# Parcel hexacopter for delivery research

**Who needs it and why**
- University and industry teams study how parcel drones behave in everyday traffic.
- They need a six-rotor electric aircraft that carries a real parcel and can be repaired at the roadside.

**Market**
- 500 aircraft a year.
- Middle price: a working tool, neither a toy nor a showpiece.

**Flight**
- 800 mm class, measured between opposite motors.
- Payload 2 kg, as a parcel or as instruments.
- Ready to fly without payload: 7.5 kg at most.
- 20 minutes in hover without payload.
- Full thrust at least 1.5 times the loaded weight.

**Size**
- At most 1.3 m across the turning rotors.
- Rides on a van shelf of 1.0 × 0.9 m with 0.7 m headroom, with no rotor parts taken off.

**Payload**
- Parcel carriers have four M3 screws at 72 × 60 mm.
- Instruments clamp to two 12 mm rails at 155 mm centres.
- Standing on the ground, there is room below for a parcel and carrier 200 mm high.
- In flight the landing gear must not block the side view of sensors mounted beside the parcel.
- Rotor vibration must be kept from cameras on the rails.

**Use**
- Survives a 3 g landing on both sides of the gear with full payload.
- Dry-weather flying in full sun, air up to 40 °C, take-off from wet grass.
- The pilot can tell nose from tail by day and at dusk.

**Service**
- Battery changed in the field with no more than a hex key.
- A damaged arm, with its motor, changed in the field without soldering.

## Design

## What the loads come to

The mass budget is 3.8 kg of airframe, 1.9 kg of battery and 0.5 kg of canopy, box and avionics: 6.2 kg, or 8.2 kg loaded. Aluminium plates and tubes may bring the empty figure to about 6.8 kg, so I also check 8.8 kg, and 9.5 kg at the brief's limit.

A 3 g landing puts 3 × 8.2 × 9.81 / 2 = 121 N on each skid. The sums below use 120 N; at the brief's mass limit the load would be 140 N, a sixth more. Each motor gives up to 25 N of thrust.

## Rotors inside 1.3 m, blades inside a van

With motors 800 mm apart, neighbouring rotor axes are about 394 mm apart at blade height. A 406 mm propeller would overlap its neighbour; 381 mm leaves more than 10 mm. The turning rotors then span about 1.16 m.

That is too wide for the shelf. One-piece propellers would fit only if each were turned to the right angle, and a knock on a tip would still load the blade and its hub. A hinged blade gives way, so each turns on its own 5 mm shoulder screw and folds up to 104° either way. Folded inward, the blades leave about 0.87 × 0.77 m. At full thrust, about 7,600 rpm, a blade pulls an estimated 770 N. Its root has (14 − 5.1) × 3.5 = 31 mm² beside the hole, which gives 25 MPa in glass-filled nylon. The hole's notch, the thrust's bending and fatigue come on top and are still to be worked out.

Each motor drives its propeller directly. Hover takes 820 W, or 137 W a motor, and about 0.22 N m at 4,800 rpm. At 8.8 kg this becomes 0.22 × 8.8 / 6.2 = 0.31 N m, and at 9.5 kg 0.34. A 14 mm stator is good for only 0.30 continuously, so I take one of 16 mm, which gives 0.30 × 16 / 14 = 0.34 and adds about 0.1 kg to the aircraft. The controllers' current limit sets the peak, 0.55. Two 4 × 9 × 4 mm ball bearings carry each rotor.

## Two bodies joined by silicone

Isolating one camera would leave every other instrument shaking. I split the aircraft instead. Arms, motors and autopilot form the upper body. Rails, battery, payload and legs hang below on six silicone dampers, one under each arm at 160 mm radius. A shoulder screw through each damper limits its stretch to 2 mm, so a torn damper cannot drop the load.

## An arm that is stiff and comes off

Thrust bends the arm root with 25 × 0.281 = 7 N m. A moulded arm can include the motor pod, wire channel and plug-in root in one piece, but nylon is soft. Even a solid bar of 23 × 12 mm at 7 GPa would lift 25 × 281³ / (3 × 7,000 × 3,312) = 8 mm at the motor. A plain metal tube is stiff but needs separate fittings at both ends.

I combine them: a nylon arm with an 18 × 10 × 1 mm aluminium box tube bonded underneath. The tube alone would lift 3.3 mm. At its slot for the damper boss it would see about 72 MPa if it carried everything, against a yield of 170. The slot's notch raises that, so its fatigue life must be calculated.

The root slides between the two centre plates and plugs into a socket. One thumb screw latches it and another ties it to its damper.

## Legs that lift, and a servo that never feels the landing

Fixed legs would stand in the sensors' side view. These swing 66° outward to level, where they lie about 68 mm above the battery box's floor.

A servo on the pivot would have to hold 120 N × 0.152 m = 18 N m on landing; a standard servo gives 2. So a 31 mm crank and a 37 mm link form a knee brace that rests on a stop about 4° past dead centre. The landing sends 18.2 / 0.040 = 460 N along the link, into the crank's own bush and through two dowels to the fork on the rail. The servo only turns the crank. Leg weight is about 0.4 N m at the pivot, which needs at most 0.4 / 0.040 × 0.031 = 0.3 N m, against 1 N m continuous. The stroke of 167° at 52° a second takes 3.2 s. A ball detent holds the crank on its stop when the leg hangs unpowered, and an extension spring helps the lift.

A 12 × 10 mm aluminium beam ties the two forks together. If it took the whole 18.2 N m alone, it would see 127 MPa at its screw holes, or 148 at the mass limit, against a yield of 240.

## Power and wiring

The bought pack is 22.2 V and 18 Ah, in high-energy cells; 15 Ah at the same 1.9 kg and size would hover for only 17 min at 6.8 kg. Six motors at 500 W draw up to 135 A, so the pack is specified for 10C, or 180 A, and the main plugs are 150 A types. The lower centre plate is a heavy-copper circuit board that distributes the power, which saves a harness between the arms. Two supply wires and a throttle lead run inside each spar to a controller under the motor. A fan on the rotor draws air up through the controller's heat sink and the windings. Under each controller a 0.5 W white LED shines down through the pod's milky lens, red on the front arms and green on the others, so one controller fits every arm.

Autopilot, radios, motor windings and magnets, servos and bearings are bought. The compass stands on a 50 mm mast on the side away from the main leads.

## Processes at 500 aircraft

- **Injection moulding:** arms (3,000 a year) and blades (6,000) clearly suit it, and take draft and even walls. Canopy and battery box are moulded in ASA, which stands sunlight.
- **Laser cutting:** gear plate, upper plate and tray are flat aluminium sheet.
- **Sawn tube and sections:** rails, legs, skids, spars and stirrups. Carbon tube would save mass at a higher price.
- **Milling:** retract parts. The dowel seats of each are reamed in one set-up, because their distance must hold within the dowels' 0.03 mm play.
- **Printing:** the gear controller's PETG case and lid.

## Building and field service

Motors, pods and arms are built as six modules. The gear plate takes dampers and retracts; box and tray are offered up, and the rails slide through all clamps before these are tightened. The legs are fixed in their sockets. The upper body then drops onto the dampers, followed by canopy, propellers and battery.

To change the pack, undo two lid screws, part the main plugs and slide it out forwards. To change an arm, remove its latch pin and the damper knobs by hand, tip the upper body up by about 8 mm on that side, so that the arm clears its damper's bracket, and pull.

## Check against the brief

- **Class, 800 mm:** met, 802 mm.
- **Mass, 7.5 kg:** not yet shown. The 6.2 kg budget is well inside, but the 6.8 kg estimate by only 9%; the pieces' masses must be added up from the model, and the aircraft weighed.
- **Hover, 20 min:** to be tested. At 6.8 kg hover takes 820 × (6.8 / 6.2)^1.5 = 942 W, and 80% of 400 Wh lasts 0.8 × 400 × 60 / 942 = 20.4 min, with next to none to spare; at 6.2 kg it lasts 23. Above 6.9 kg it falls short, and mass must come off. With a 2 kg parcel expect 14 to 15 min. To hold 18 Ah at 1.9 kg and in this size the pack takes dearer cells; whether these still give 135 A is to be checked.
- **Thrust reserve, 1.5 times:** to be tested, since full thrust draws the 135 A that the pack has yet to show. It is there in short bursts only, since 25 N takes the motors' peak torque. Six rotors leaning 10° lift 148 N, 1.7 times the weight at 8.8 kg and 1.6 at 9.5.
- **Payload, 2 kg:** to be tested. Loaded hover at 8.8 kg takes 0.31 N m of the motors' 0.34 continuous, but at 9.5 kg it takes 0.22 × 9.5 / 6.2 = 0.34, which leaves nothing, so their temperature needs a test.
- **Rotor span and van shelf:** met, 1.16 m turning against 1.3; 0.87 × 0.77 × 0.60 m folded against 1.0 × 0.9 × 0.7.
- **Carrier screws and rails:** met, with four M3 inserts at 72 × 60 mm and two 12 mm rails at 155 mm centres. The carrier must bridge two straps whose buckles stand 3 mm below the floor.
- **Parcel room, 200 mm:** missed as wired. The height is 244 mm, but the main leads hang below the box and one crosses near a corner of the screw pattern. They must be tied aside for a tall parcel. To end that, plugs and leads must be clipped up behind the box, above its floor; their lengths have to be worked out.
- **Side view:** met by the landing gear, which when raised lies 68 mm above the box's floor, and so above sensors beside the parcel.
- **3 g landing:** to be tested. The gear plate is estimated at 79 MPa toe-first at 120 N, against a yield of 240. The link sits 21 mm to one side of the leg, which loads the small pivot bushes hard; their pressure and the pin's bending have to be found for 140 N, toe-first too.
- **Vibration:** to be tested. The arm's twisting mode may lie near the rotor's 80 Hz in hover, so blades are paired by mass. The mode must be computed, and the spar stiffened if the two meet.
- **Sun, 40 °C, wet grass:** to be tested. The motor pods are vented, not sealed, so the controllers need a protective lacquer, which isn't specified yet.
- **Nose from tail:** to be tested. By day there are red blade caps on the front arms, black elsewhere, but the motors hide them from below, so the front pod covers are red too. A cover is 56 mm across, which at 100 m is 1.9 arc minutes, about twice what the eye can part. At dusk the front pods shine red and the others green. I estimate that a sixth of an LED's 60 lm reaches the lens and a fifth of that gets through: 2 lm, or 0.3 cd at 60° off the axis. At 100 m this gives 0.3 / 100² = 30 millionths of a lux, where a light at dusk needs about 10. The viewing distance is to be tested for both.
- **Battery and arm change:** met: a hex key opens the lid, and an arm is freed by hand and unplugs. The grip of the latch nuts in the circuit-board plate is a doubt to settle by pull-out test.
- **Middle price:** not costed; parts and tooling must be priced before release.

The higher path for the main plugs and leads is not in the model that follows. It holds up the release, since a lead caught by a parcel can hurt someone.

design.py (build123d, millimetres) builds the pieces and their assembly, and ends with product, the parts list, where each made piece names the folder of its shop programs. Its other words: bodies: what moves as one, the first standing still; joins: how the copies of a body hold; joints: a tree, each at 0 in the pose drawn; stops: copies that meet at the end of a range; loops: pins that close a linkage; followers: pushed along until they touch; springs: their two ends; cables: drawn only; order: each copy with the way it comes from, and how far; show: about six seconds of the product at work; carries: the load of its use; yearly: how many are made in a year; spec: the ratings, loads, sizes and flows of such a product; drives: what moves each axis; tools: tool points with their payload; balances: it walks, flies, swims or balances. Part 1 of 4:

FILE: design.py
"""Research hexacopter, 800 mm class, with folding blades and retracting legs. The nose points to -y."""

from math import acos, asin, atan, atan2, cos, degrees, hypot, pi, radians, sin, tan

from build123d import *


DRAFT, LOW_DRAFT = 1, 0.6
WALL_FILLET, RIB_FILLET, EAVE_FILLET, GUIDE_BLEND = 1, 0.6, 3, 10  # inside corners of canopy and box
CLEAR = {2.2: 2.5, 2.5: 2.9, 2.9: 3.2, 3: 3.4}  # clearance hole by screw size
PILOT = {2.2: 1.8, 2.9: 2.4}  # pilot hole by thread-forming screw
THIN_T = 0.5  # plain M3 washers and wave washers
ON_FLOOR = (Align.CENTER, Align.CENTER, Align.MIN)
HANGING = (Align.CENTER, Align.CENTER, Align.MAX)

# Centre frame
ARM_ANGLES = [0, 60, 120, 180, 240, 300]  # the last two are the red front arms
PLATE_R, PLATE_T, UPPER_T, PLATE_GAP = 120, 2, 1.5, 22
LOBE_HALF, LOBE_ROOT = 23, (98, 27)
POWER_Z = 393
BAY_Z = POWER_Z + PLATE_T
UPPER_Z = BAY_Z + PLATE_GAP
DECK_Z = UPPER_Z + UPPER_T
SPACER_R = 84
SEAT_BOLTS = [(114, 18), (114, -18), (66, 0)]
SEAT_BACK, SEAT_HALF, SEAT_WALL = 69, 13.8, 2.5
CRUSH_RIBS, CRUSH_RIB_R, CRUSH = [89, 116], 1.2, 0.06  # places, radius and interference a side of the ribs that grip the tongue: a push fit by hand
LATCH_R, LATCH_D, CLINCH_D = 111, 4, 4.2
LATCH_PROFILE = [(0, -29), (1.1, -29), (1.5, -28.6), (1.5, -22.5), (LATCH_D / 2, -22), (LATCH_D / 2, 0), (6, 0), (6, 2.6), (5.6, 3), (0, 3)]
CONTACT_W, CONTACT_H, CONTACT_Z, CONTACT_Y = 21, 19.4, 15, 7.5
SOCKET_LEGS = [(78, CONTACT_Y, 2.4), (78, -CONTACT_Y, 2.4), (78, 0, 1)]  # plus, minus, throttle: x, y, diameter
DECK_WINDOWS, WINDOW_D = [(20, -50), (20, 50), (-20, 50)], 14
SENSOR_HOLE = (*DECK_WINDOWS[1], 8)
POWER_PADS = {"plus": (32, 36), "minus": (42, 17), "gear plus": (-61, -52), "gear minus": (-66, -50), "gear command": (-57, -48), "spare plus": (16, 74), "spare minus": (10, 74),
              "module": (14, 12), "regulator": DECK_WINDOWS[2], "throttles": DECK_WINDOWS[0]}

# Arm; its own x runs outward along its top face and its z is the motor's axis
RISE, HEAD_R, HEAD_Z = 10, 401, 455
ARM_FRAME = Pos(HEAD_R, 0, HEAD_Z) * Rot(0, -RISE, 0)
ARM_SIDE = Plane(ARM_FRAME.inverse() * Plane.XZ.location)
ARM_DEPTH, ARM_WALL, ARM_DECK, ARM_SWEEP = 12, 3, 2, 160  # wall and deck
ARM_WIDTHS = [(-295, 20, 0), (-276, 20, 60), (-205, 12.5, 300), (-50, 11.5, 25), (-28, 16, 0)]  # x, half width, blend
TONGUE_R, TONGUE_SPAN, TONGUE_HALF, TONGUE_WALL, TONGUE_NOSE = 84, (-330, -270), 13.8, 2.6, (4, 1)
PLUG_L, PLUG_FLOAT, PLUG_PIN, PLUG_PIN_D, PLUG_PIN_L = 12, 0.3, (92.5, 8), 2, 26  # the root plug floats on a cross pin
TRUSS_START, TRUSS_PITCH, TRUSS_BAYS, TRUSS_HALF, TRUSS_RIB = -209, 14, 12, 6.8, 2.6
SPAR_W, SPAR_WALL, SPAR_CORNER, SPAR_SPAN = 18, 1, 0.5, (-280, -28.5)  # a box tube under the deck, flush with the arm's underside
SPAR_H = ARM_DEPTH - ARM_DECK
SPAR_Z = SPAR_H / 2 - ARM_DEPTH
SPAR_SLOT = (13, 9.7)  # length and width, round the damper's boss
SPAR_BOND, BED_END = 0.5, -40  # the glue line at each flank, and the x where the spar's bed flares into the pod
CHEEK_T, CHEEK_SPAN = 2.4, (-286, -249)  # the tongue's walls run on as two cheeks that hold the spar where the root flares
CABLE_Y, CABLE_Z, THROTTLE_Z, TIE_X = 6.3, -8.4, -9.5, -90

# Controller pod
POD_R, POD_TAIL, POD_FLANK, POD_WALL = 28, 32, 116, 2.5
POD_POSTS, POST_D = [(18.5, 22.5), (18.5, -22.5), (-30, 14.5), (-30, -14.5)], 7
MOTOR_PLATE_T = 2
COVER_H, COVER_FLOOR, COVER_INSET, COVER_WALL = 9.5, 2, 2, 1.6
COVER_Z = -ARM_DEPTH - COVER_H
VENT_ANGLES, VENT_W, VENT_SILL = [0, 20, -20, 75, -75, 100, -100], 6, 5
LENS_X, LENS_D = -24, 5
POD_LIGHT = (3.5, 2.8, 0.7)  # standard 2835 chip LED, under the controller and over the lens
ESC_R, ESC_TAIL, ESC_T, ESC_Z = 23.5, [(-24, 14.4), (-27.5, 7.5)], 1.6, -13.5
ESC_TOP = ESC_Z + ESC_T
ESC_SCREWS = [(1, 17.5), (1, -17.5)]
ESC_PADS = {"plus": (-24.4, 4.3), "minus": (-24.4, -4.3), "throttle": (-19.5, 0)}
PHASE_X, PHASE_PITCH, ESC_WIRE_HOLE = 16.5, 7, 2.4
PHASE_PADS = [(PHASE_X, k * PHASE_PITCH) for k in (1, 0, -1)]
PHASE_HOUSING, PHASE_SOCKET_H, PHASE_PLUG_H, BULLET_D, BULLET_L = (6, 21), 8, 3.5, 3.5, 7  # standard 3.5 mm bullet contacts
PAD_T, PAD_CORNER, SINK_L, SINK_W, SINK_BASE, SINK_H, SINK_FIN, SINK_PITCH, SINK_FINS = 0.5, 1, 22, 41, 2, 6.5, 1.2, 4, 8

# Motor; z = 0 on the motor plate
MOTOR_D, SHAFT_D, MOUNT_CIRCLE, PROP_CIRCLE = 46, 4, 25, 12  # standard faces: 4 x M3 on 25 below, 4 x M3 on 12 above
BEARING_D, BEARING_RACE, BEARING_W, BEARING_SEAT = 9, 5.6, 4, 8.988  # 684
STATOR_D, STATOR_H, STATOR_BORE, STATOR_Z, SLOTS, POLES, AIR_GAP = 41, 16, 12, 7, 24, 22, 0.25
STATOR_TOP = STATOR_Z + STATOR_H
BASE_D, BASE_T, CLIP_ROOM_D, CLIP_ROOM_H = 44, 4, 17, 2.5
BEARING_ZS = [CLIP_ROOM_H, STATOR_TOP - BEARING_W]
PHASE_HOLE_D, VENT_R, VENT_D, MOTOR_VENTS = 3.2, 16.5, 6, [75, 105, 165, 195, 255, 285]
RING_BORE, RING_Z, BELL_Z, BELL_TOP, HUB_D, HUB_TOP = 44, 5.5, 25.5, 28, 17, 31.5
BELL_RECESS_D = STATOR_D + 1  # the bell's spigot runs clear of the stator's teeth
BELL_WINDOWS, BELL_WINDOW_R, BELL_WINDOW_D = 6, 14.8, 10
GRUB_Z, GRUB_ANGLE = 29.7, 45
SHIM_T, CLIP_T = 0.3, 0.6
CLIP_Z = CLIP_ROOM_H - SHIM_T - CLIP_T
FAN_D, FAN_TOP_T, FAN_VANES = 44, 1.4, 10  # vanes
FAN_PLAY = 0.15  # the fan is lower than the bell's hub, so the blade holder seats on metal
FAN_VANE_H = HUB_TOP - BELL_TOP - FAN_TOP_T - FAN_PLAY

# Propeller
PROP_D, PROP_PITCH, PIVOT_R = 381, 132, 16
HOLDER_T, WASHER_T, ROOT_T, ROOT_W, NECK_L, CAP_T, CAP_BOSS_D, BAR_W = 4, 0.8, 3.5, 14, 14, 2.2, 17, 12
BLADE_PIN_D, BLADE_PIN_L, BLADE_PIN_THREAD, BLADE_PIN_SEAT = 5, 12, 3, 4.93  # 770 N at full speed: 160 MPa in the shoulder, 300 on the edge of its seat
BLADE_BORE, BLADE_SPRING_H, COUNTERSINK_D, FAN_DRIVE_D = 5.1, 0.7, 6.9, 8.2
CAP_SLOT = 0.5  # one eye of the cap is so much longer than wide, for the scatter of the moulding
HOLDER_TOP = HUB_TOP + HOLDER_T
BLADE_Z = HOLDER_TOP + WASHER_T + ROOT_T / 2
CAP_Z = HOLDER_TOP + 2 * WASHER_T + ROOT_T + BLADE_SPRING_H
BLADE_ROWS = [(NECK_L, ROOT_W, ROOT_T, 0), (21, 16, 3.5, 0.2), (32, 24, 3.5, 0.75), (48, 33, 3.4, 1), (68, 35, 3.2, 1), (95, 32, 2.8, 1), (122, 27, 2.4, 1), (146, 21, 2, 1), (163, 16, 1.6, 1),
              (PROP_D / 2 - PIVOT_R, 9, 1.3, 1)]  # x, chord, thickness, share of the aerofoil
BLADE_NOSE = 0.8  # thickness where the round nose begins
BLADE_LAND = 0.5  # thickness of the trailing edge, the least that the mould fills
FOLD = 90 + degrees(acos((CAP_BOSS_D + ROOT_W) / 2 / PIVOT_R))
PROP_ANGLES = [-20, -31, 90, 40, -31, 100]
SHAFT_FOOT, JOURNAL_D = 0.3, 3.99
SHAFT_PROFILE = [(0, SHAFT_FOOT), (1.7, SHAFT_FOOT), (JOURNAL_D / 2, SHAFT_FOOT + 0.3), (JOURNAL_D / 2, HOLDER_TOP - 0.8), (1.7, HOLDER_TOP - 0.5), (0, HOLDER_TOP - 0.5)]
SHAFT_GROOVE = (3.2, CLIP_Z - 0.05, CLIP_T + 0.05)  # DIN 6799: diameter, z, width
GRUB_GROOVE = (3.2, GRUB_Z - 1.1, 2.2)  # keeps thrust from drawing the bell off its shaft

# Rails, gear plate and dampers
RAIL_X, RAIL_Z, RAIL_D, RAIL_WALL, RAIL_L = 77.5, 357, 12, 1, 468  # standard payload rails: 12 mm at 155 mm centres
CLAMP_HALF, CLAMP_JAW, CLAMP_L, PINCH_X, SLIT = 8.5, 16.5, 14, 11.5, 1
KEY_X, KEY_W, KEY_H, LEAD_IN = 6.5, 2, 1.2, 0.5  # a key on each clamp lies in a slot of its plate
PLATE_CLAMP_YS, TRAY_CLAMP_YS = [-107, 107], [-54, 90]
GEAR_Z, GEAR_T = RAIL_Z + CLAMP_HALF, 2.5
GEAR_TOP = GEAR_Z + GEAR_T
GEAR_QUARTER = [(174, 17, 12), (104, 17, 14), (89, 32, 14), (89, 118, 10), (94, 126, 10), (94, 153, 13), (66, 153, 13), (55, 136, 8), (61, 118, 10), (61, 66, 8), (66, 58, 8), (66, 7, 8)]
GEAR_WINDOWS = [(side * 121, 0, 30, 14) for side in (1, -1)]  # x, y, width, length
BEAM_L, BEAM_W, BEAM_H = 192, 12, 10
DAMPER_R, BALL_D, BALL_H, NECK_D, NECK_H, LIP_D, LIP_H, DAMPER_BORE = 160, 19, 12, 10, 2, 15, 2, 5.5
SEAT_D, SEAT_H, SWAY_POSTS, SWAY_D, SWAY_H, SWAY_PILOT, SCREW_ROOM_D = 26, 5.5, [(-16.5, 12.5), (-16.5, -12.5)], 6.5, 25, 8, 18
BALL_Z = GEAR_TOP + SEAT_H
STIRRUP_Z, STIRRUP_L, STIRRUP_W, STIRRUP_BAR, STIRRUP_BOSS = BALL_Z + BALL_H, 24, 28, 2.5, 6.5
KEEPER_GAP, KEEPER_D, KEEPER_T = 2, 15, 1  # with full load a damper of 70 Shore A stretches 0.8 in hover and 1.4 at full thrust
KEEPER_PIN_D, KEEPER_L, KEEPER_THREAD = 4, 24, 4  # the keeper screw's shoulder is drawn tight on the stirrup's boss and sets the gap
KEEPER_Z = BALL_Z - NECK_H - LIP_H - KEEPER_GAP - KEEPER_T
KNOB_PROFILE = [(0, -23.8), (1.1, -23.8), (1.5, -23.4), (1.5, -16), (LATCH_D / 2, -15.5), (LATCH_D / 2, 0), (4.5, 0), (4.5, 10.5), (3.5, 11.5), (0, 11.5)]

# Retract; x runs outward and z up from the leg's pivot
PIVOT_Z, LEG_ANGLE, PIN_D = 332, 25.5, 5
RAIL_UP = RAIL_Z - PIVOT_Z
FORK_W, FORK_SLOT, FORK_TOP, FORK_ROOF, FORK_SCREW_X = 24, 13, RAIL_UP + CLAMP_HALF, RAIL_UP - CLAMP_HALF, 12
FORK_OUTLINE = [(-CLAMP_JAW, FORK_TOP, 1), (-CLAMP_JAW, FORK_ROOF, 1), (-8, FORK_ROOF, 4.5), (-8, -8, 7.5), (8, -8, 7.5), (8, 8, 6), (20, 17.5, 6), (30, 21.5, 3), (30, FORK_TOP, 3)]
ANCHOR, DOWEL_D, DOWEL_SEAT = (24.5, 26), 3, 2.97
PINCH_DEPTH, FORK_SCREW_DEPTH = 2 * CLAMP_HALF + 2, 8.5
SERVO_HUB, SERVO_L, SERVO_W, SERVO_H, SERVO_OFFSET, SERVO_Y = (52, 2), 40, 20, 38, 10, -79  # standard servo, holes 48 x 10
SERVO_HOLES = [(SERVO_HUB[0] - SERVO_OFFSET + x, SERVO_HUB[1] + z) for x in (-24, 24) for z in (-5, 5)]
SERVO_TAB_T, SERVO_TABS, SERVO_SHOULDER, SPLINE_L, SERVO_PLATE_T = 2.5, 28, 43.2, 3.6, 8  # tabs and shoulder from the bottom of the case
BLOCK_AT, BLOCK_ANGLE, BLOCK_PITCH, BLOCK_T, BLOCK_L, BLOCK_HOLE, BLOCK_SCREWS = (-3.5, 8.6), 38, 28, 8, 16, 3.2, [7, 20]
SHEAR_PIN_D, SHEAR_PIN_L, SHEAR_PIN_IN, SHEAR_PIN_SEAT, SHEAR_PIN_SLIP = 4, 28, 5, 3.97, 4.03  # two dowels take the brace's thrust: 870 N, 70 MPa in a 3 g landing
CRANK_BUSH = (12, 14, 9, 20, 1)  # ISO 3547 flanged bush: bore, outside, length, flange and its thickness
CRANK_BUSH_OVER = 0.03  # the bush is sold oversize, for an H7 seat
CRANK_JOURNAL_D = 11.94  # before its hard coat
CRANK_WASHER_D, CRANK_WASHER_T = 7, 1  # spans the spline, and lets the link pass when the leg is up
DETENT_REACH, DETENT_LEAD, DETENT_HOLE, DETENT_GAP = 17, 0.2, 2.5, 0.5  # the ball stands ahead of its hole, and so draws the crank on to the stop
PLUNGER_D, PLUNGER_L, PLUNGER_BALL, PLUNGER_STROKE = 6, 14, 3.5, 1  # standard M6 spring plunger
STOP_REACH, STOP_D, STOP_L = 25, 6, 6
SERVO_PLATE_Y = -FORK_W / 2 - BLOCK_L - SERVO_PLATE_T
SERVO_PLATE_OUTLINE = [(-12, 7.2, 3), (-4, 0, 4), (6, 0, 6), (13, -11, 4), (26, -17.2, 4), (46, -17.2, 6), (71, -8, 4), (71, 13.5, 4), (39, 13.5, 8), (20.5, 32.6, 4)]
SERVO_PLATE_WINDOW = [(24, -5, 3), (39, -3, 3), (39, 6, 3), (24, 16, 3)]
SPLINE_D, SPLINE_DEPTH, SPLINE_TEETH = 6, 0.3, 25  # standard 25-tooth servo spline
CRANK_L, LINK_L, LINK_T, LINK_W, CRANK_HUB_D, LINK_PIN_D, SHOULDER_L, CRANK_TRAVEL = 31, 37, 3.8, 9, 14, 5, 4, 167
HEEL_HALF, HEEL, HEEL_W, BUSH_D, BUSH_FLANGE = 7, 8, 11, 7, 0.9  # the socket's tongue and its bushes
BUSH_PROFILE = [(PIN_D / 2, -5), (BUSH_D / 2 - 0.3, -5), (BUSH_D / 2 + 0.015, -4.4), (BUSH_D / 2 + 0.015, 0), (5, 0), (5, BUSH_FLANGE), (PIN_D / 2, BUSH_FLANGE)]
PIN_PROFILE = [(0, -26.5), (2.1, -26.5), (PIN_D / 2 - 0.02, -26.1), (PIN_D / 2 - 0.02, 0), (4, 0), (4, 1.2), (3.7, 1.5), (0, 1.5)]
PIN_CLIP_T = 0.7
PIN_GROOVE = (4, -FORK_W - 0.8, PIN_CLIP_T + 0.05)  # DIN 6799: diameter, z, width

# Leg; places are given down the leg from its pivot, and outward from its axis
LEG_D, LEG_WALL, LEG_START, LEG_TUBE_L = 25, 0.8, 26, 316
SKID_D, SKID_WALL, SKID_L, FOOT_D, FOOT_DEPTH = 16, 0.8, 420, 28, 24
LEG_L = (PIVOT_Z - FOOT_D / 2) / cos(radians(LEG_ANGLE))
BARREL_D, BARREL_FLATS, BARREL_START, BAND_START, BARREL_END = 30, 29, 21, 49, 62
LUG, LUG_HALF, SOCKET_PINCH, EAR_HALF, CROSS_AT = (55, -10.7), 19, (55.5, 20.5), 6, 36
SOCKET_BORE, LUG_DEPTH = LEG_D + 0.15, 7
SLIT_SAW = (63, 32, 50)  # centre and diameter of the run-out of the socket's slit
COLLAR_AT, COLLAR_H, COLLAR_WALL, COLLAR_EYE, COLLAR_PINCH, COLLAR_EAR, EYE_D = 193, 6, 2.2, 17, -18.5, 4, 2.5
TEE_WALL, TEE_H, TEE_HALF, TEE_BOND, TEE_SCREWS = 2.5, 37, 17, 0.05, [(22, 15.5), (0, 13)]  # screws: height over the skid, half grip
FOOT_PROFILE = [(SKID_D / 2 - 0.25, 0), (10, 0, 0.8), (10.3, 4), (FOOT_D / 2, 7, 5), (FOOT_D / 2, 14), (FOOT_D / 2 - 0.6, 15), (FOOT_D / 2, 16), (FOOT_D / 2, 23, 5), (10.3, 26), (10, 30, 1.5), (0, 30),
                (0, FOOT_DEPTH), (SKID_D / 2 - 0.25, FOOT_DEPTH)]
SPRING_WIRE, SPRING_D, SPRING_L, SPRING_FREE, SPRING_COILS, HOOK_SEAT = 0.6, 7, 72, 29, 35, 0.65
ROPE_D, TERMINAL_D, TERMINAL_HOLE, TERMINAL_T, TERMINAL_L = 0.8, 6.6, 4.3, 0.8, 12
ROPE_SWING, ROPE_TRAVEL = 67, 38.5  # from leg down to leg up

# Tray, battery box and rear cradle
TRAY_T = 1.5
TRAY_Z = RAIL_Z - CLAMP_HALF - TRAY_T
BOX_HALF, BOX_FRONT, BOX_BACK, BOX_Z, BOX_WALL = 53.5, -58, 62, 247, 2
BOX_H = TRAY_Z - BOX_Z
BOX_SCREWS, BOX_EAR_H = [(side * (BOX_HALF + 2.6), y) for side in (1, -1) for y in (-36, 52)], 9
RUNNER_X, BOX_RIB_T, GUIDE_H, GUIDE_PLAY, RAMP_ANGLE = 28, 1.6, 22, 0.6, 20
PAYLOAD_HOLES, PAYLOAD_DEPTH = [(x, y) for x in (36, -36) for y in (-30, 30)], 5.2  # 4 x M3 at 72 x 60, under the centre of mass
TRAY_HALF = [(76, -64, 4), (76, -44, 3), (62, -41, 4), (62, -32, 3), (BOX_HALF, -28, 4), (BOX_HALF, 42, 5), (62, 47, 4), (62, 70, 5), (76, 78, 4), (76, 100, 4)]
TRAY_WINDOWS = [(-35, 0, 20, 76), (35, 0, 20, 76), (0, 72, 64, 32)]  # x, y, width, length
TRAY_FRONT, TIE_HOLE, TIE_SPAN = TRAY_HALF[0][1], (-25, -60), 5.5  # a tie holds the left servo's lead along the front edge
LID_FRONT, LID_MOUTH, LID_DROP, LID_PLAY, LID_SCREW, INSERT_D = -84, -49, 3.2, 0.25, (-53, -50), 4
FACE_T, FACE_INSET, FACE_BOSS_D, FACE_BOSS_L = 2, 3.6, 5, 9
LID_STOP_W = 12  # a lug under the lid runs home in a notch of the floor
BATTERY, FOAM, FOAM_T = (84, 129, 83), (46, 70, 5), 6
BATTERY_PAD_T, ROOF_SQUEEZE, END_SQUEEZE = 7, 0.8, 0.5  # soft polyurethane foam, 10 kPa at a quarter: 15 N on the pack, 12 N on the lid
BATTERY_Y, BATTERY_Z = LID_FRONT + FACE_T + BATTERY_PAD_T - END_SQUEEZE + BATTERY[1] / 2, TRAY_Z - BATTERY_PAD_T + ROOF_SQUEEZE - BATTERY[2]
LEAD_WINDOW = (50, 27, 50)  # through back wall and floor: width, y of its front edge, height
PACK_LEAD_XS, PACK_LEAD_Z = {"plus": -1, "minus": -17}, 290  # the leads leave the pack's rear face
LEAD_D, GROMMET_D, GROMMET_L, LEAD_X = 6.5, 10, 10, 58.5  # 8 AWG in silicone
LEAD_CLIPS = {"plus": (36, 308), "minus": (0, 280)}  # y, z: the main leads snap into clips on the box, and are slack above them
STRAP_YS, STRAP_W, STRAP_T = [-16, 16], 16, 1
CRADLE_HALF, CRADLE_Z, CRADLE_T, CRADLE_FLANGE, CRADLE_FLOOR, CRADLE_TOP = 80, 312, 1.5, 20, (64, 106), (78, 140)
CRADLE_H = TRAY_Z - CRADLE_Z
CRADLE_WINDOW, ACCESS_D = [(74, 9.5, 3), (105, 9.5, 3), (123, 25, 3), (82, 25, 3)], 9
CASE, CASE_WALL, CASE_Y, CASE_POST_H = (66, 36, 29), 1.6, 85, 6
CASE_SCREWS, CASE_BOSS_D, CASE_EAVE, CASE_NOTCH, CASE_DRAINS = [(-34.6, 0), (34.6, 0)], 5.6, 2, 3, [-26, 26]
GEAR_BOARD, GEAR_BOARD_SCREWS = (61, 31, 1.6), [(-26.5, 0), (26.5, 0)]
GEAR_BOARD_Z = CRADLE_Z + CRADLE_T + CASE_POST_H
GEAR_HEADERS = {"supply": (-18, -10), "left": (6, -10), "right": (18, -10)}
SUPPLY_PITCH, SERVO_PITCH = 2, 2.54  # Molex MicroClasp and KK: the supply's plug fits neither servo's header

# Canopy; z = 0 on the upper plate
CANOPY_R, SKIRT_H, DOME_H, CANOPY_WALL = 91.5, 27, 77, 2
FIN_T, FIN_H = 13, 130
FIN_OUTLINE = [(-90, 20), (14, 60), (-10, 110, 70), (-62, FIN_H, 45)]
RECESS_X, RECESS_W, RECESS_FLOOR = 72, 50, 2.5
CHIN_OUT, CHIN_H, CHIN_W = 2.2, 8, 42
CANOPY_SCREWS = [(x, y) for x in (-80, 80) for y in (-6, 6)]
BEACON, BEACON_D, BEACON_SEAT_D, BEACON_L = (-59, 92), 29, 29.2, 38
LAMP_D, LAMP_DEPTH, DUCT_D = 22, 8, 5
BEACON_GROOVES, GROOVE_W, GROOVE_DEPTH = [-15, -11, 11, 15], 1.5, 1
FIN_LAMP_Z, FIN_VENT = 76, (-53, 72)
WHIP_ANGLE, WHIP_Z, WHIP_R, WHIP_LEAN, SMA_D, SMA_HOLE = 210, 17, 114, 2, 6.35, 6.5  # SMA bulkhead, 1/4-36
WHIP_PROFILE = [(0, -6), (4.5, -6, 2), (4.5, 4), (6.2, 10, 10), (6.2, 72, 100), (3, 126, 100), (2.5, 164, 2), (0, 164)]
SMA_L, SMA_PITCH = 10.2, 25.4 / 36
AERIAL_ANGLE, AERIAL_Z, AERIAL_D = 30, 5, 3

# Avionics: x, y, width, length, height
AUTOPILOT, COMPUTER, RADIO, RECEIVER, REGULATOR = (0, 0, 50, 82, 16), (44, -4, 26, 62, 12), (-47, 0, 26, 50, 11), (0, 68, 22, 14, 8), (-44, 37, 24, 16, 8)
MAST, MAST_H, GNSS_D, GNSS_H = (-29.5, -8), 50, 44, 11  # the compass stands close under the dome, on the side away from the main leads
MODULE = (30, 20, 8)


def polar(radius, angle):
    return radius * cos(radians(angle)), radius * sin(radians(angle))


def step_from(start, length, angle):
    x, y = polar(length, angle)
    return start[0] + x, start[1] + y


def on_leg(down, out):
    """A place on the lowered leg, as x and z from its pivot."""
    a = radians(LEG_ANGLE)
    return down * sin(a) + out * cos(a), -down * cos(a) + out * sin(a)


def on_arm(radius, height):
    """A place given from the aircraft's axis and the floor, as x and z of the arm."""
    p = ARM_SIDE.from_local_coords((radius, height))
    return p.X, p.Z


def heading(start, end):
    return degrees(atan2(end[1] - start[1], end[0] - start[0]))


# With the gear down the crank stands 4 degrees past dead centre, so the aircraft's weight presses it on its stop; off the ground a ball detent does, and holds 0.2 N m.
LUG_AT = on_leg(*LUG)
BRACE_L = hypot(LUG_AT[0] - SERVO_HUB[0], LUG_AT[1] - SERVO_HUB[1])
CRANK_ANGLE = heading(SERVO_HUB, LUG_AT) - degrees(acos((CRANK_L**2 + BRACE_L**2 - LINK_L**2) / (2 * CRANK_L * BRACE_L)))
KNEE = step_from(SERVO_HUB, CRANK_L, CRANK_ANGLE)
FLANK_ANGLE = CRANK_ANGLE + degrees(asin((CRANK_HUB_D - LINK_W) / 2 / CRANK_L))
STOP_AT = step_from(step_from(SERVO_HUB, STOP_REACH, FLANK_ANGLE), (CRANK_HUB_D + STOP_D) / 2, FLANK_ANGLE - 90)
DETENT_AT = step_from(step_from(SERVO_HUB, DETENT_REACH, CRANK_ANGLE), DETENT_LEAD, CRANK_ANGLE - 90)
DETENT_SINK = PLUNGER_BALL / 2 - ((PLUNGER_BALL / 2) ** 2 - (DETENT_HOLE / 2 - DETENT_LEAD) ** 2) ** 0.5
SERVO_STUDS = [step_from(BLOCK_AT, along, BLOCK_ANGLE) for along in BLOCK_SCREWS]
SHEAR_PINS = [BLOCK_AT, step_from(BLOCK_AT, BLOCK_PITCH, BLOCK_ANGLE)]
LINK_Y = -LUG_HALF - SHOULDER_L / 2
CRANK_Y = LINK_Y - (LINK_T + SHOULDER_L) / 2
CRANK_FACE_Y = CRANK_Y - LINK_T / 2
CRANK_JOURNAL_L = CRANK_FACE_Y - SERVO_Y - SERVO_SHOULDER
DETENT_BALL_Y = CRANK_FACE_Y + DETENT_SINK - PLUNGER_BALL / 2
SERVO_SPACER_L = SERVO_PLATE_Y - SERVO_Y - SERVO_TABS
SPRING_FOOT = on_leg(COLLAR_AT - HOOK_SEAT, COLLAR_EYE)
TERMINAL_ZS = [SPRING_L + (TERMINAL_HOLE - SPRING_WIRE) / 2, hypot(ANCHOR[0] - SPRING_FOOT[0], ANCHOR[1] - SPRING_FOOT[1]) - (TERMINAL_HOLE - DOWEL_D) / 2]
MOUNT_HOLES = [polar(MOUNT_CIRCLE / 2, a) for a in (45, 135, 225, 315)]
PROP_HOLES = [polar(PROP_CIRCLE / 2, a) for a in (90, 270, 0, 180)]
SPACERS = [polar(SPACER_R, a + 30) for a in ARM_ANGLES]


def outline(points, plane=Plane.XY):
    """A sketch through corners (x, y) or (x, y, radius)."""
    if sum(a[0] * b[1] - a[1] * b[0] for a, b in zip(points, [*points[1:], points[0]])) < 0:
        points = points[::-1]
    with BuildSketch(plane) as sketch:
        Polygon(*[p[:2] for p in points], align=None)
        for p in points:
            if len(p) == 3 and p[2]:
                fillet(sketch.vertices().sort_by_distance((p[0], p[1], 0))[0], p[2])
    return sketch.sketch


def both_sides(half):
    """Corners on the +y side, completed by their mirror images."""
    return [*half, *[(p[0], -p[1], *p[2:]) for p in half[::-1]]]


def six_times(points):
    """Places at the first arm, repeated at every arm."""
    return [(*polar(hypot(p[0], p[1]), heading((0, 0), p) + a), *p[2:]) for a in ARM_ANGLES for p in points]


def turned(profile, *grooves):
    """A round piece from its half section (radius, z), with grooves."""
    with BuildPart() as part:
        revolve(outline(profile, Plane.XZ), Axis.Z)
        for diameter, z, width in grooves:
            with BuildSketch(Plane.XY.offset(z)):
                Circle(diameter)
                Circle(diameter / 2, mode=Mode.SUBTRACT)
            extrude(amount=width, mode=Mode.SUBTRACT)
    return part.part


# ---------------------------------------------------------------- centre frame

PLATE_OUTLINE = six_times([(LOBE_ROOT[0], -LOBE_ROOT[1], 8), (PLATE_R, -LOBE_HALF, 3), (PLATE_R, LOBE_HALF, 3), (*LOBE_ROOT, 8)])
FRAME_HOLES = [*[(*p, CLEAR[2.5]) for p in six_times(SEAT_BOLTS)], *[(*p, CLEAR[3]) for p in SPACERS], *six_times([(LATCH_R, 0, CLINCH_D)])]
SOLDER_HOLES = [*six_times([(x, y, d + 0.3) for x, y, d in SOCKET_LEGS]), (*POWER_PADS["plus"], 4.5), (*POWER_PADS["minus"], 4.5)]
UPPER_HOLES = [*FRAME_HOLES, *[(*p, CLINCH_D) for p in CANOPY_SCREWS], (*MAST, CLEAR[3]), *[(*p, WINDOW_D) for p in DECK_WINDOWS]]


def plate(corners, thickness, holes, windows=(), key_slots=()):
    """A flat piece with holes (x, y, diameter), windows (x, y, width, length) and slots for the keys of rail clamps."""
    with BuildPart() as part:
        extrude(outline(corners), thickness)
        with BuildSketch():
            for x, y, diameter in holes:
                with Locations((x, y)):
                    Circle(diameter / 2)
            for x, y, width, length in windows:
                with Locations((x, y)):
                    RectangleRounded(width, length, 6)
            for y in key_slots:
                with Locations((RAIL_X - KEY_X, y), (KEY_X - RAIL_X, y)):
                    Rectangle(KEY_W + 0.2, CLAMP_L + 0.6)
        extrude(amount=thickness, mode=Mode.SUBTRACT)
    return part.part


def make_power_plate():
    return plate(PLATE_OUTLINE, PLATE_T, [*FRAME_HOLES, SENSOR_HOLE, *SOLDER_HOLES])


def make_upper_plate():
    return plate(PLATE_OUTLINE, UPPER_T, UPPER_HOLES)


def tongue_flank(radius, height):
    """The drafted tongue's half width at a place."""
    return TONGUE_HALF - (on_arm(radius, height)[1] + ARM_DEPTH) * tan(radians(DRAFT))


def make_arm_seat():
    """Guides the arm's tongue on to its contacts and grips it between four crush ribs. The tongue is as high as the seat, so the latch pin clamps it without play."""
    outer = SEAT_HALF + SEAT_WALL
    walls = [(SEAT_BACK, outer, 4), (PLATE_R, outer), (PLATE_R, SEAT_HALF + 0.8), (PLATE_R - 2, SEAT_HALF), (SEAT_BACK + SEAT_WALL, SEAT_HALF, 1.5)]
    with BuildPart() as part:
        extrude(outline(both_sides(walls)), PLATE_GAP, taper=LOW_DRAFT)
        for radius in CRUSH_RIBS:
            top, bottom = tongue_flank(radius, UPPER_Z), tongue_flank(radius, BAY_Z)
            with Locations(*both_sides([(radius, top - CRUSH + CRUSH_RIB_R)])):
                Cone(CRUSH_RIB_R, CRUSH_RIB_R + top - bottom, PLATE_GAP, align=ON_FLOOR)
        with Locations(*SEAT_BOLTS):
            Cone(3.8, 3.5, PLATE_GAP, align=ON_FLOOR)
            Cone(CLEAR[2.5] / 2 + 0.2, CLEAR[2.5] / 2 - 0.05, PLATE_GAP, align=ON_FLOOR, mode=Mode.SUBTRACT)
    return part.part


def make_latch_pin():
    return turned(LATCH_PROFILE)


# ---------------------------------------------------------------- arm and pod


def pod_plan(inset, z):
    """The pod seen from above: round, with a tail toward the arm."""
    radius, tail = POD_R - inset, inset - POD_TAIL
    x, y = polar(radius, POD_FLANK)
    corner = y + (x - tail) / tan(radians(POD_FLANK))
    with BuildSketch(Plane.XY.offset(z)) as sketch:
        with BuildLine():
            ThreePointArc((x, -y), (radius, 0), (x, y))
            Polyline((x, y), (tail, corner), (tail, -corner), (x, -y))
        make_face()
    return sketch.sketch


def arm_body(plan, side, taper=DRAFT):
    """A plan drawn on the arm's underside, raised with draft and trimmed to a side view."""
    with BuildPart() as part:
        extrude(outline(both_sides(plan), Plane.XY.offset(-ARM_DEPTH)), 36, taper=taper)
        extrude(outline(side, ARM_SIDE), 40, both=True, mode=Mode.INTERSECT)
    return part.part


SWEEP_R = HEAD_R - (HEAD_Z - DECK_Z) / tan(radians(RISE))
BEAM_SIDE = [(PLATE_R + 0.2, POWER_Z), (HEAD_R, POWER_Z), (HEAD_R, HEAD_Z), (SWEEP_R, DECK_Z, ARM_SWEEP), (PLATE_R + 0.2, DECK_Z)]
TONGUE_SIDE = [(TONGUE_R, BAY_Z), (PLATE_R + 2, BAY_Z), (PLATE_R + 2, UPPER_Z), (TONGUE_R + 2, UPPER_Z), (TONGUE_R, UPPER_Z - 0.8)]
ARM_SLOTS = [(LATCH_R, (BAY_Z + UPPER_Z) / 2, 8.2, 4.4), (DAMPER_R, DECK_Z - 9, 7.6, 4.4)]  # upright pins pass slots drawn along the motor's axis: radius, height, length, width


def arm_channel():
    """The spar's bed under the arm, which widens and deepens at the root and passes two bosses and two cheeks."""
    bed, (heel, toe) = SPAR_W / 2 + SPAR_BOND, CHEEK_SPAN
    *root, _, neck = [(x, half - ARM_WALL, blend) for x, half, blend in ARM_WIDTHS]
    plan = [*root, (BED_END, bed), neck]
    shoulder, flat, roof = PLATE_R + ARM_WALL, DECK_Z - ARM_WALL, HEAD_Z - ARM_DECK / cos(radians(RISE))
    side = [(shoulder, POWER_Z), (HEAD_R, POWER_Z), (HEAD_R, roof), (HEAD_R - (roof - flat) / tan(radians(RISE)), flat), (shoulder, flat)]
    tunnel = [(TONGUE_R - 2, POWER_Z), (shoulder + 2, POWER_Z), (shoulder + 2, BAY_Z + CONTACT_H), (TONGUE_R - 2, BAY_Z + CONTACT_H)]
    with BuildPart() as part:
        add(arm_body(plan, side))
        add(arm_body([(x, TONGUE_HALF - TONGUE_WALL) for x in TONGUE_SPAN], tunnel))
        for radius, height, length, width in ARM_SLOTS:
            with BuildSketch(Plane.XY.offset(24)):
                with Locations((on_arm(radius, height)[0], 0)):
                    SlotOverall(length + 5.4, width + 5.4)
            extrude(amount=-36, taper=LOW_DRAFT, mode=Mode.SUBTRACT)
        for side in (1, -1):
            cheek = [(heel, side * bed), (toe, side * bed), (toe, side * (bed + CHEEK_T)), (heel, side * TONGUE_HALF)]
            extrude(outline(cheek, Plane.XY.offset(-ARM_DEPTH)), 2 * ARM_DEPTH, taper=-LOW_DRAFT, mode=Mode.SUBTRACT)
    return part.part


def arm_blank():
    slope = TRUSS_PITCH / 2 / TRUSS_HALF
    half_base = TRUSS_PITCH - TRUSS_RIB * hypot(1, slope)
    length, depth = TONGUE_NOSE
    with BuildPart() as part:
        add(arm_body(ARM_WIDTHS, BEAM_SIDE))
        add(arm_body([(x, TONGUE_HALF) for x in TONGUE_SPAN], TONGUE_SIDE))
        for side in (1, -1):
            nose = [(TONGUE_R - length, side * (TONGUE_HALF - 2 * depth)), (TONGUE_R + length, side * TONGUE_HALF), (TONGUE_R - length, side * TONGUE_HALF)]
            extrude(outline(nose, Plane(ARM_FRAME.inverse() * Pos(0, 0, POWER_Z))), DECK_Z - POWER_Z, mode=Mode.SUBTRACT)
        extrude(pod_plan(0, -ARM_DEPTH), ARM_DEPTH, taper=DRAFT)
        extrude(pod_plan(POD_WALL, -ARM_DEPTH), ARM_DEPTH, taper=DRAFT, mode=Mode.SUBTRACT)
        add(arm_channel(), mode=Mode.SUBTRACT)
        with Locations(*[(x, y, -ARM_DEPTH) for x, y in POD_POSTS]):
            Cone(POST_D / 2, POST_D / 2 - 0.2, ARM_DEPTH, align=ON_FLOOR)
            Cone(CLEAR[3] / 2 + 0.1, CLEAR[3] / 2 - 0.05, ARM_DEPTH, align=ON_FLOOR, mode=Mode.SUBTRACT)
        for bay in range(TRUSS_BAYS):
            x, y = TRUSS_START + bay * TRUSS_PITCH, TRUSS_HALF * (-1) ** bay
            window = outline([(x - half_base, y, 1.2), (x + half_base, y, 1.2), (x, -y, 1.2)], Plane.XY.offset(-ARM_DECK - 1))
            extrude(window, ARM_DEPTH, taper=DRAFT, mode=Mode.SUBTRACT)
        for radius, height, length, width in ARM_SLOTS:
            with BuildSketch(Plane.XY.offset(-ARM_DEPTH)):
                with Locations((on_arm(radius, height)[0], 0)):
                    SlotOverall(length + 0.5, width + 0.5)
            extrude(amount=32, taper=LOW_DRAFT, mode=Mode.SUBTRACT)
    return part.part


PLUG_PIN_AT = on_arm(PLUG_PIN[0], BAY_Z + PLUG_PIN[1])


def make_arm():
    with BuildPart() as part:
        add(arm_blank())
        with BuildSketch(Plane.XZ), Locations(PLUG_PIN_AT):
            Circle(PLUG_PIN_D / 2)
        extrude(amount=TONGUE_HALF, both=True, mode=Mode.SUBTRACT)
    return part.part


DAMPER_BOSS_X = on_arm(*ARM_SLOTS[1][:2])[0]


def spar_slot():
    with BuildSketch() as sketch:
        SlotOverall(*SPAR_SLOT)
    return sketch.sketch


def make_arm_spar():
    """Carries the rotor's bending and twist from the pod into the root, with the wires inside. Its ends lie on the stirrup and on the pod's cover.
    The damper's boss passes through it at its origin, locates it, and keeps the wires off the knob."""
    start, end = SPAR_SPAN
    with BuildPart() as part:
        with BuildSketch(Plane.YZ.offset(start - DAMPER_BOSS_X)):
            RectangleRounded(SPAR_W, SPAR_H, SPAR_CORNER)
            Rectangle(SPAR_W - 2 * SPAR_WALL, SPAR_H - 2 * SPAR_WALL, mode=Mode.SUBTRACT)
        extrude(amount=end - start)
        extrude(spar_slot(), SPAR_H, both=True, mode=Mode.SUBTRACT)
    return part.part


def make_motor_plate():
    with BuildPart() as part:
        with BuildSketch():
            add(pod_plan(0.2, 0))
            with Locations(*POD_POSTS):
                Circle(POST_D / 2 + 0.3)
            with Locations(*POD_POSTS, *MOUNT_HOLES):
                Circle(CLEAR[3] / 2, mode=Mode.SUBTRACT)
            with Locations(*PHASE_PADS):
                Circle(PHASE_HOLE_D / 2 + 0.4, mode=Mode.SUBTRACT)
            with Locations((0, 0), *[polar(VENT_R, a) for a in MOTOR_VENTS]):
                Circle(VENT_D / 2, mode=Mode.SUBTRACT)
        extrude(amount=MOTOR_PLATE_T)
    return part.part


def make_pod_cover():
    boss_top = ESC_Z - COVER_Z
    with BuildPart() as part:
        extrude(pod_plan(COVER_INSET, COVER_FLOOR), COVER_H - COVER_FLOOR, taper=DRAFT)
        loft([pod_plan(COVER_INSET + COVER_WALL + 0.15, COVER_FLOOR), pod_plan(COVER_INSET + COVER_WALL, COVER_H)], mode=Mode.SUBTRACT)
        for angle in VENT_ANGLES:
            notch = [(-VENT_W / 2, VENT_SILL), (VENT_W / 2, VENT_SILL), (VENT_W / 2 + 0.4, COVER_H + 1), (-VENT_W / 2 - 0.4, COVER_H + 1)]
            extrude(outline(notch, Plane.YZ.rotated((0, 0, angle))), POD_R, mode=Mode.SUBTRACT)
        extrude(pod_plan(0, 0), COVER_FLOOR)
        with Locations(*POD_POSTS):
            Cone(POST_D / 2 + 0.2, POST_D / 2, COVER_H, align=ON_FLOOR)
            Cone(CLEAR[3] / 2 - 0.05, CLEAR[3] / 2 + 0.1, COVER_H, align=ON_FLOOR, mode=Mode.SUBTRACT)
        with Locations(*[(x, y, boss_top) for x, y in ESC_SCREWS]):
            Cone(2.6, 2.4, boss_top, align=HANGING)
            Cylinder(PILOT[2.2] / 2, boss_top - 1.5, align=HANGING, mode=Mode.SUBTRACT)
        with Locations((LENS_X, 0)):
            Cylinder(LENS_D / 2, COVER_FLOOR, align=ON_FLOOR, mode=Mode.SUBTRACT)
    return part.part


def make_lens():
    return turned([(0, -1.5), (2.4, -1.5, 2), (3.5, -0.6), (3.5, 0), (LENS_D / 2 - 0.1, 0), (LENS_D / 2 - 0.1, 1.5), (LENS_D / 2 - 0.3, 1.8), (0, 1.8)])


def make_speed_controller():
    x, y = polar(ESC_R, POD_FLANK)
    with BuildPart() as part:
        with BuildSketch() as sketch:
            with BuildLine():
                ThreePointArc((x, -y), (ESC_R, 0), (x, y))
                Polyline(*both_sides([(x, y), *ESC_TAIL]))
            make_face()
            fillet(sketch.vertices().filter_by(lambda v: v.X < -ESC_R), 2)
            with Locations(*ESC_SCREWS):
                Circle(CLEAR[2.2] / 2, mode=Mode.SUBTRACT)
            with Locations(ESC_PADS["plus"], ESC_PADS["minus"], *PHASE_PADS):
                Circle(ESC_WIRE_HOLE / 2, mode=Mode.SUBTRACT)
        extrude(amount=ESC_T)
    return part.part


def sink_section():
    with BuildSketch(Plane.YZ) as sketch:
        Rectangle(SINK_W, SINK_BASE, align=ON_FLOOR[1:])
        with GridLocations(SINK_PITCH, 0, SINK_FINS, 1):
            Rectangle(SINK_FIN, SINK_H, align=ON_FLOOR[1:])
    return sketch.sketch


def make_thermal_pad():
    with BuildPart() as part:
        with BuildSketch():
            RectangleRounded(SINK_L, SINK_W, PAD_CORNER)
        extrude(amount=PAD_T)
        with Locations(*[(0, y) for _, y in ESC_SCREWS]):
            Hole(CLEAR[2.2] / 2)
    return part.part


def make_heat_sink():
    with BuildPart() as part:
        extrude(sink_section(), SINK_L / 2, both=True)
        with Locations(*[(0, y) for _, y in ESC_SCREWS]):
            Hole(CLEAR[2.2] / 2)
    return part.part


# ---------------------------------------------------------------- motor and propeller

BASE_OUTSIDE = [(BASE_D / 2, 0), (BASE_D / 2, BASE_T - 0.5), (BASE_D / 2 - 0.5, BASE_T), (9, BASE_T), (9, STATOR_Z), (STATOR_BORE / 2 - 0.02, STATOR_Z),
                (STATOR_BORE / 2 - 0.02, STATOR_TOP - 0.4), (STATOR_BORE / 2 - 0.4, STATOR_TOP)]
UPPER_SEAT = [(BEARING_D / 2 + 0.3, STATOR_TOP), (BEARING_SEAT / 2, STATOR_TOP - 0.3), (BEARING_SEAT / 2, BEARING_ZS[1]), (3.75, BEARING_ZS[1])]
LOWER_SEAT = [(CLIP_ROOM_D / 2, 0), (CLIP_ROOM_D / 2, CLIP_ROOM_H), (BEARING_D / 2 + 0.3, CLIP_ROOM_H), (BEARING_SEAT / 2, CLIP_ROOM_H + 0.3), (BEARING_SEAT / 2, CLIP_ROOM_H + BEARING_W), (3.75, CLIP_ROOM_H + BEARING_W)]

BELL_SPIGOT = [(RING_BORE / 2 - 0.4, STATOR_TOP), (RING_BORE / 2 - 0.02, STATOR_TOP + 0.4), (RING_BORE / 2 - 0.02, BELL_Z), (MOTOR_D / 2, BELL_Z)]
BELL_CROWN = [(MOTOR_D / 2, BELL_TOP - 0.8), (MOTOR_D / 2 - 0.8, BELL_TOP), (HUB_D / 2, BELL_TOP), (HUB_D / 2, HUB_TOP - 0.3), (HUB_D / 2 - 0.3, HUB_TOP)]


def make_motor_base():
    with BuildPart() as part:
        add(turned([*BASE_OUTSIDE, *UPPER_SEAT, *LOWER_SEAT[::-1]]))
        with Locations(*MOUNT_HOLES):
            Hole(3 / 2)
        with Locations(*PHASE_PADS):
            Hole(PHASE_HOLE_D / 2)
        with Locations(*[polar(VENT_R, a) for a in MOTOR_VENTS]):
            Hole(VENT_D / 2)
    return part.part


def make_bell():
    with BuildPart() as part:
        add(turned([(SHAFT_D / 2, STATOR_TOP), *BELL_SPIGOT, *BELL_CROWN, (SHAFT_D / 2, HUB_TOP)]))
        with BuildSketch(Plane.XY.offset(STATOR_TOP)):
            Circle(BELL_RECESS_D / 2)
            Circle(BEARING_RACE / 2, mode=Mode.SUBTRACT)
        extrude(amount=BELL_Z - STATOR_TOP, mode=Mode.SUBTRACT)
        with Locations(*[(x, y, HUB_TOP) for x, y in PROP_HOLES]):
            Hole(3 / 2)
        with Locations((0, 0, BELL_TOP)), PolarLocations(BELL_WINDOW_R, BELL_WINDOWS):
            Hole(BELL_WINDOW_D / 2)
        with Locations(Pos(0, 0, GRUB_Z) * Rot(0, 0, GRUB_ANGLE) * Rot(0, 90, 0)):
            Cylinder(2 / 2, HUB_D, align=ON_FLOOR, mode=Mode.SUBTRACT)
    return part.part


def make_flux_ring():
    return make_ring(RING_BORE, MOTOR_D, BELL_Z - RING_Z)


def make_motor_shaft():
    return turned(SHAFT_PROFILE, SHAFT_GROOVE, GRUB_GROOVE)


def make_fan():
    """Draws air up through the controller's heat sink and the windings, and throws it out at the rim. The blade screws' heads drive it."""
    bore, top = HUB_D / 2 + 0.1, FAN_VANE_H + FAN_TOP_T
    with BuildPart() as part:
        add(turned([(bore, 0), (bore + 1.2, 0), (bore + 1.2, FAN_VANE_H), (FAN_D / 2, FAN_VANE_H), (FAN_D / 2, top, 0.8), (bore, top)]))
        with PolarLocations(FAN_D / 2 - 5.3, FAN_VANES, 180 / FAN_VANES):
            Box(10, 1.2, FAN_VANE_H, align=ON_FLOOR)
        with GridLocations(2 * PIVOT_R, 0, 2, 1):
            Hole(FAN_DRIVE_D / 2)
    return part.part


def holder_plan():
    with BuildSketch() as sketch:
        SlotCenterToCenter(2 * PIVOT_R, BAR_W)
        Circle(CAP_BOSS_D / 2 + 1.5)
        fillet(sketch.vertices().filter_by(lambda v: abs(v.X) < PIVOT_R - 1 and abs(v.Y) > 1), 5)
    return sketch.sketch


def make_blade_holder():
    """The blade screws' shoulders are pressed up through its reamed seats, so their threads carry no bending."""
    with BuildPart() as part:
        extrude(holder_plan(), HOLDER_T)
        Hole(SHAFT_D / 2 + 0.05)
        with Locations(*PROP_HOLES[:2]):
            Hole(3.2 / 2)
        with Locations(*[(x, y, HOLDER_T) for x, y in PROP_HOLES[2:]]):
            CounterSinkHole(3.2 / 2, COUNTERSINK_D / 2, counter_sink_angle=90)
        with Locations(Rot(180, 0, 0)), GridLocations(2 * PIVOT_R, 0, 2, 1):
            CounterSinkHole(BLADE_PIN_SEAT / 2, BLADE_PIN_SEAT / 2 + 0.3, counter_sink_angle=90)
    return part.part


def make_blade_cap():
    """Its boss stands on the holder, and is the stop of the folded blades; a round eye and a slotted one locate it on the blade screws."""
    with BuildPart() as part:
        extrude(holder_plan(), CAP_T)
        fillet(part.edges().group_by(Axis.Z)[-1], 0.8)
        Cone(CAP_BOSS_D / 2 - 0.05, CAP_BOSS_D / 2, CAP_Z - HOLDER_TOP, align=HANGING)
        with BuildSketch(Plane.XY.offset(HOLDER_TOP - CAP_Z)):
            RectangleRounded(CAP_BOSS_D - 5, 6.6, 2)
        extrude(amount=CAP_Z - HOLDER_TOP, taper=DRAFT, mode=Mode.SUBTRACT)
        with Locations(*PROP_HOLES[:2]):
            Hole(3.2 / 2)
        with Locations((PIVOT_R, 0)):
            Hole(BLADE_PIN_D / 2)
        with BuildSketch(), Locations((-PIVOT_R, 0)):
            SlotCenterToCenter(CAP_SLOT, BLADE_PIN_D)
        extrude(amount=CAP_T, mode=Mode.SUBTRACT)
    return part.part


def blade_sections(hand):
    """Each section's plane, nose and tail as (place on the chord, half thickness), the nose's bulge, back and belly. Hand 1 turns anticlockwise, seen from above."""
    for x, chord, thickness, share in BLADE_ROWS:
        twist = share * atan(PROP_PITCH / (2 * pi * (x + PIVOT_R)))
        front, rear = ((thickness + (edge - thickness) * share) / 2 for edge in (BLADE_NOSE, BLADE_LAND))
        nose, rounding, body = chord * (0.5 - 0.12 * share), share * front, thickness - front - rear
        plane = Plane((x, 0, 0), x_dir=(0, cos(twist), hand * sin(twist)), z_dir=(1, 0, 0))
        yield plane, (hand * (nose - rounding), front), (hand * (nose - chord), rear), hand * rounding * 4 / 3, body * 0.85, body * 0.15


def blade(hand):
    with BuildPart() as part:
        for plane, (nose, front), (tail, rear), bulge, back, belly in blade_sections(hand):
            crest = nose + (tail - nose) * 0.35
            with BuildSketch(plane):
                with BuildLine():
                    Bezier((nose, front), (crest, (front + rear) / 2 + 2 * back), (tail, rear))
                    Line((tail, rear), (tail, -rear))
                    Bezier((tail, -rear), (crest, -(front + rear) / 2 - 2 * belly), (nose, -front))
                    Bezier((nose, -front), (nose + bulge, -0.8 * front), (nose + bulge, 0.6 * front), (nose, front))
                make_face()
        loft()
        with BuildSketch():
            Circle(ROOT_W / 2)
            Rectangle(NECK_L, ROOT_W, align=(Align.MIN, Align.CENTER))
            Circle(BLADE_BORE / 2, mode=Mode.SUBTRACT)
        extrude(amount=ROOT_T / 2, both=True)
    return part.part


def make_blade_ccw():
    return blade(1)


def make_blade_cw():
    with BuildPart() as part:
        mirror(blade(1), about=Plane.XZ)
    return part.part


# ---------------------------------------------------------------- dampers and rails

GEAR_OUTLINE = [*GEAR_QUARTER, *[(-x, y, r) for x, y, r in GEAR_QUARTER[::-1]]]
GEAR_SCREWS = [(side * (RAIL_X - PINCH_X), y) for side in (1, -1) for y in PLATE_CLAMP_YS]
BEAM_SCREWS = [(side * (RAIL_X - PINCH_X), 0) for side in (1, -1)]
FORK_SCREWS = [(side * (RAIL_X + FORK_SCREW_X), 0) for side in (1, -1)]
GEAR_HOLES = [*[(*p, CLEAR[3]) for p in GEAR_SCREWS + BEAM_SCREWS + FORK_SCREWS], *six_times([(DAMPER_R, 0, SCREW_ROOM_D), *[(DAMPER_R + x, y, CLEAR[2.9]) for x, y in SWAY_POSTS]])]


def make_gear_plate():
    """Ties the six dampers to the rails."""
    return plate(both_sides(GEAR_OUTLINE), GEAR_T, GEAR_HOLES, GEAR_WINDOWS, PLATE_CLAMP_YS)


def make_cross_beam():
    """Carries the legs' splaying moment from fork to fork: 6 N m standing at 8 kg, three times that on landing."""
    with BuildPart() as part:
        Box(BEAM_L, BEAM_W, BEAM_H)
        with Locations(*BEAM_SCREWS, *FORK_SCREWS):
            Hole(CLEAR[3] / 2)
    return part.part


def make_damper():
    """A ball with a grommet at each end; z = 0 at its middle."""
    neck, lip = BALL_H / 2 + NECK_H, BALL_H / 2 + NECK_H + LIP_H
    half = [(BALL_D / 2, BALL_H / 2, 4), (NECK_D / 2, BALL_H / 2), (NECK_D / 2, neck), (LIP_D / 2, neck), (LIP_D / 2, lip, 1), (DAMPER_BORE / 2, lip)]
    return turned(both_sides(half))


def make_damper_seat():
    """Takes the damper's lower grommet; its two posts limit the sway."""
    under = SEAT_H - NECK_H
    (x, y), _ = SWAY_POSTS
    with BuildPart() as part:
        with BuildSketch(Plane.XY.offset(under)):
            Circle(SEAT_D / 2)
            add(outline(both_sides([(x - 1.5, y + 1.5), (0, y - 1)])))
        extrude(amount=NECK_H)
        Cone(LIP_D / 2 + 4, LIP_D / 2 + 4.2, under, align=ON_FLOOR)
        Cone(LIP_D / 2 + 2, LIP_D / 2 + 1.8, under, align=ON_FLOOR, mode=Mode.SUBTRACT)
        Hole(NECK_D / 2)
        with Locations(*SWAY_POSTS):
            add(turned([(0, 0), (SWAY_D / 2 - 0.1, 0), (SWAY_D / 2, under), (SWAY_D / 2 - 0.3, SWAY_H), (0, SWAY_H)]))
            add(turned([(0, 0), (PILOT[2.9] / 2, 0), (PILOT[2.9] / 2, SWAY_PILOT), (1.5, SWAY_PILOT), (1.7, SWAY_H), (0, SWAY_H)]), mode=Mode.SUBTRACT)
    return part.part


STIRRUP_H = HEAD_Z - ARM_DEPTH / cos(radians(RISE)) - (HEAD_R - DAMPER_R) * tan(radians(RISE)) - STIRRUP_Z
STIRRUP_BOSS_Z = KEEPER_Z + KEEPER_L - STIRRUP_Z


def stirrup_section():
    def frame(half, floor, top, radius):
        rise = half * tan(radians(RISE))
        return outline([(-half, floor, radius), (half, floor, radius), (half, top + rise, radius), (-half, top - rise, radius)])

    with BuildSketch(Plane.XZ) as sketch:
        add(frame(STIRRUP_L / 2, 0, STIRRUP_H, 1.5))
        add(frame(STIRRUP_L / 2 - NECK_H, NECK_H, STIRRUP_H - STIRRUP_BAR, 1), mode=Mode.SUBTRACT)
        add(frame(STIRRUP_BOSS / 2, STIRRUP_BOSS_Z, STIRRUP_H - 1, 1))
    return sketch.sketch


def make_stirrup():
    """Takes the damper's upper grommet; its sloping top lies under the arm. The keeper screw goes into its boss from below, up to its shoulder, and the knob from above."""
    with BuildPart() as part:
        extrude(stirrup_section(), STIRRUP_W / 2, both=True)
        Hole(3 / 2)
        Cylinder(NECK_D / 2, NECK_H, align=ON_FLOOR, mode=Mode.SUBTRACT)
    return part.part


def make_damper_knob():
    """A thumb screw that passes down through the arm into the stirrup."""
    return turned(KNOB_PROFILE)


def make_rail():
    with BuildPart() as part:
        Cylinder(RAIL_D / 2, RAIL_L, align=ON_FLOOR)
        chamfer(part.edges().filter_by(GeomType.CIRCLE), LEAD_IN)
        Hole(RAIL_D / 2 - RAIL_WALL)
    return part.part


def clamp_section():
    with BuildSketch(Plane.XZ) as sketch:
        add(outline(both_sides([(-CLAMP_JAW, CLAMP_HALF, 1), (CLAMP_HALF, CLAMP_HALF, 8)])))
        with Locations((-KEY_X, CLAMP_HALF)):
            RectangleRounded(KEY_W, 2 * KEY_H, 0.4)
    return sketch.sketch


RAIL_BORE = RAIL_D + 0.1


def pinch_cuts():
    """What makes a clamp of a block round a rail: bore, slit, clearance above and M3 below."""
    with BuildPart() as part:
        Cylinder(RAIL_BORE / 2, 2 * FORK_W, rotation=(90, 0, 0))
        Box(CLAMP_JAW, 2 * FORK_W, SLIT, align=(Align.MAX, Align.CENTER, Align.CENTER))
        with Locations((-PINCH_X, 0)):
            Cylinder(CLEAR[3] / 2, CLAMP_HALF, align=ON_FLOOR)
            Cylinder(3 / 2, PINCH_DEPTH - CLAMP_HALF, align=HANGING)
    return part.part


def make_rail_clamp():
    with BuildPart() as part:
        extrude(clamp_section(), CLAMP_L / 2, both=True)
        with Locations(*[Rot(side * 90, 0, 0) * Pos(0, 0, CLAMP_L / 2) for side in (1, -1)]):
            Cone(RAIL_BORE / 2 - LEAD_IN, RAIL_BORE / 2 + LEAD_IN, 2 * LEAD_IN, align=HANGING, mode=Mode.SUBTRACT)
        add(pinch_cuts(), mode=Mode.SUBTRACT)
    return part.part


# ---------------------------------------------------------------- retract and leg


def spring_gap():
    with BuildSketch() as sketch:
        SlotCenterPoint((ANCHOR[0] + 5, 0), (ANCHOR[0], 0), FORK_SLOT)
    return sketch.sketch
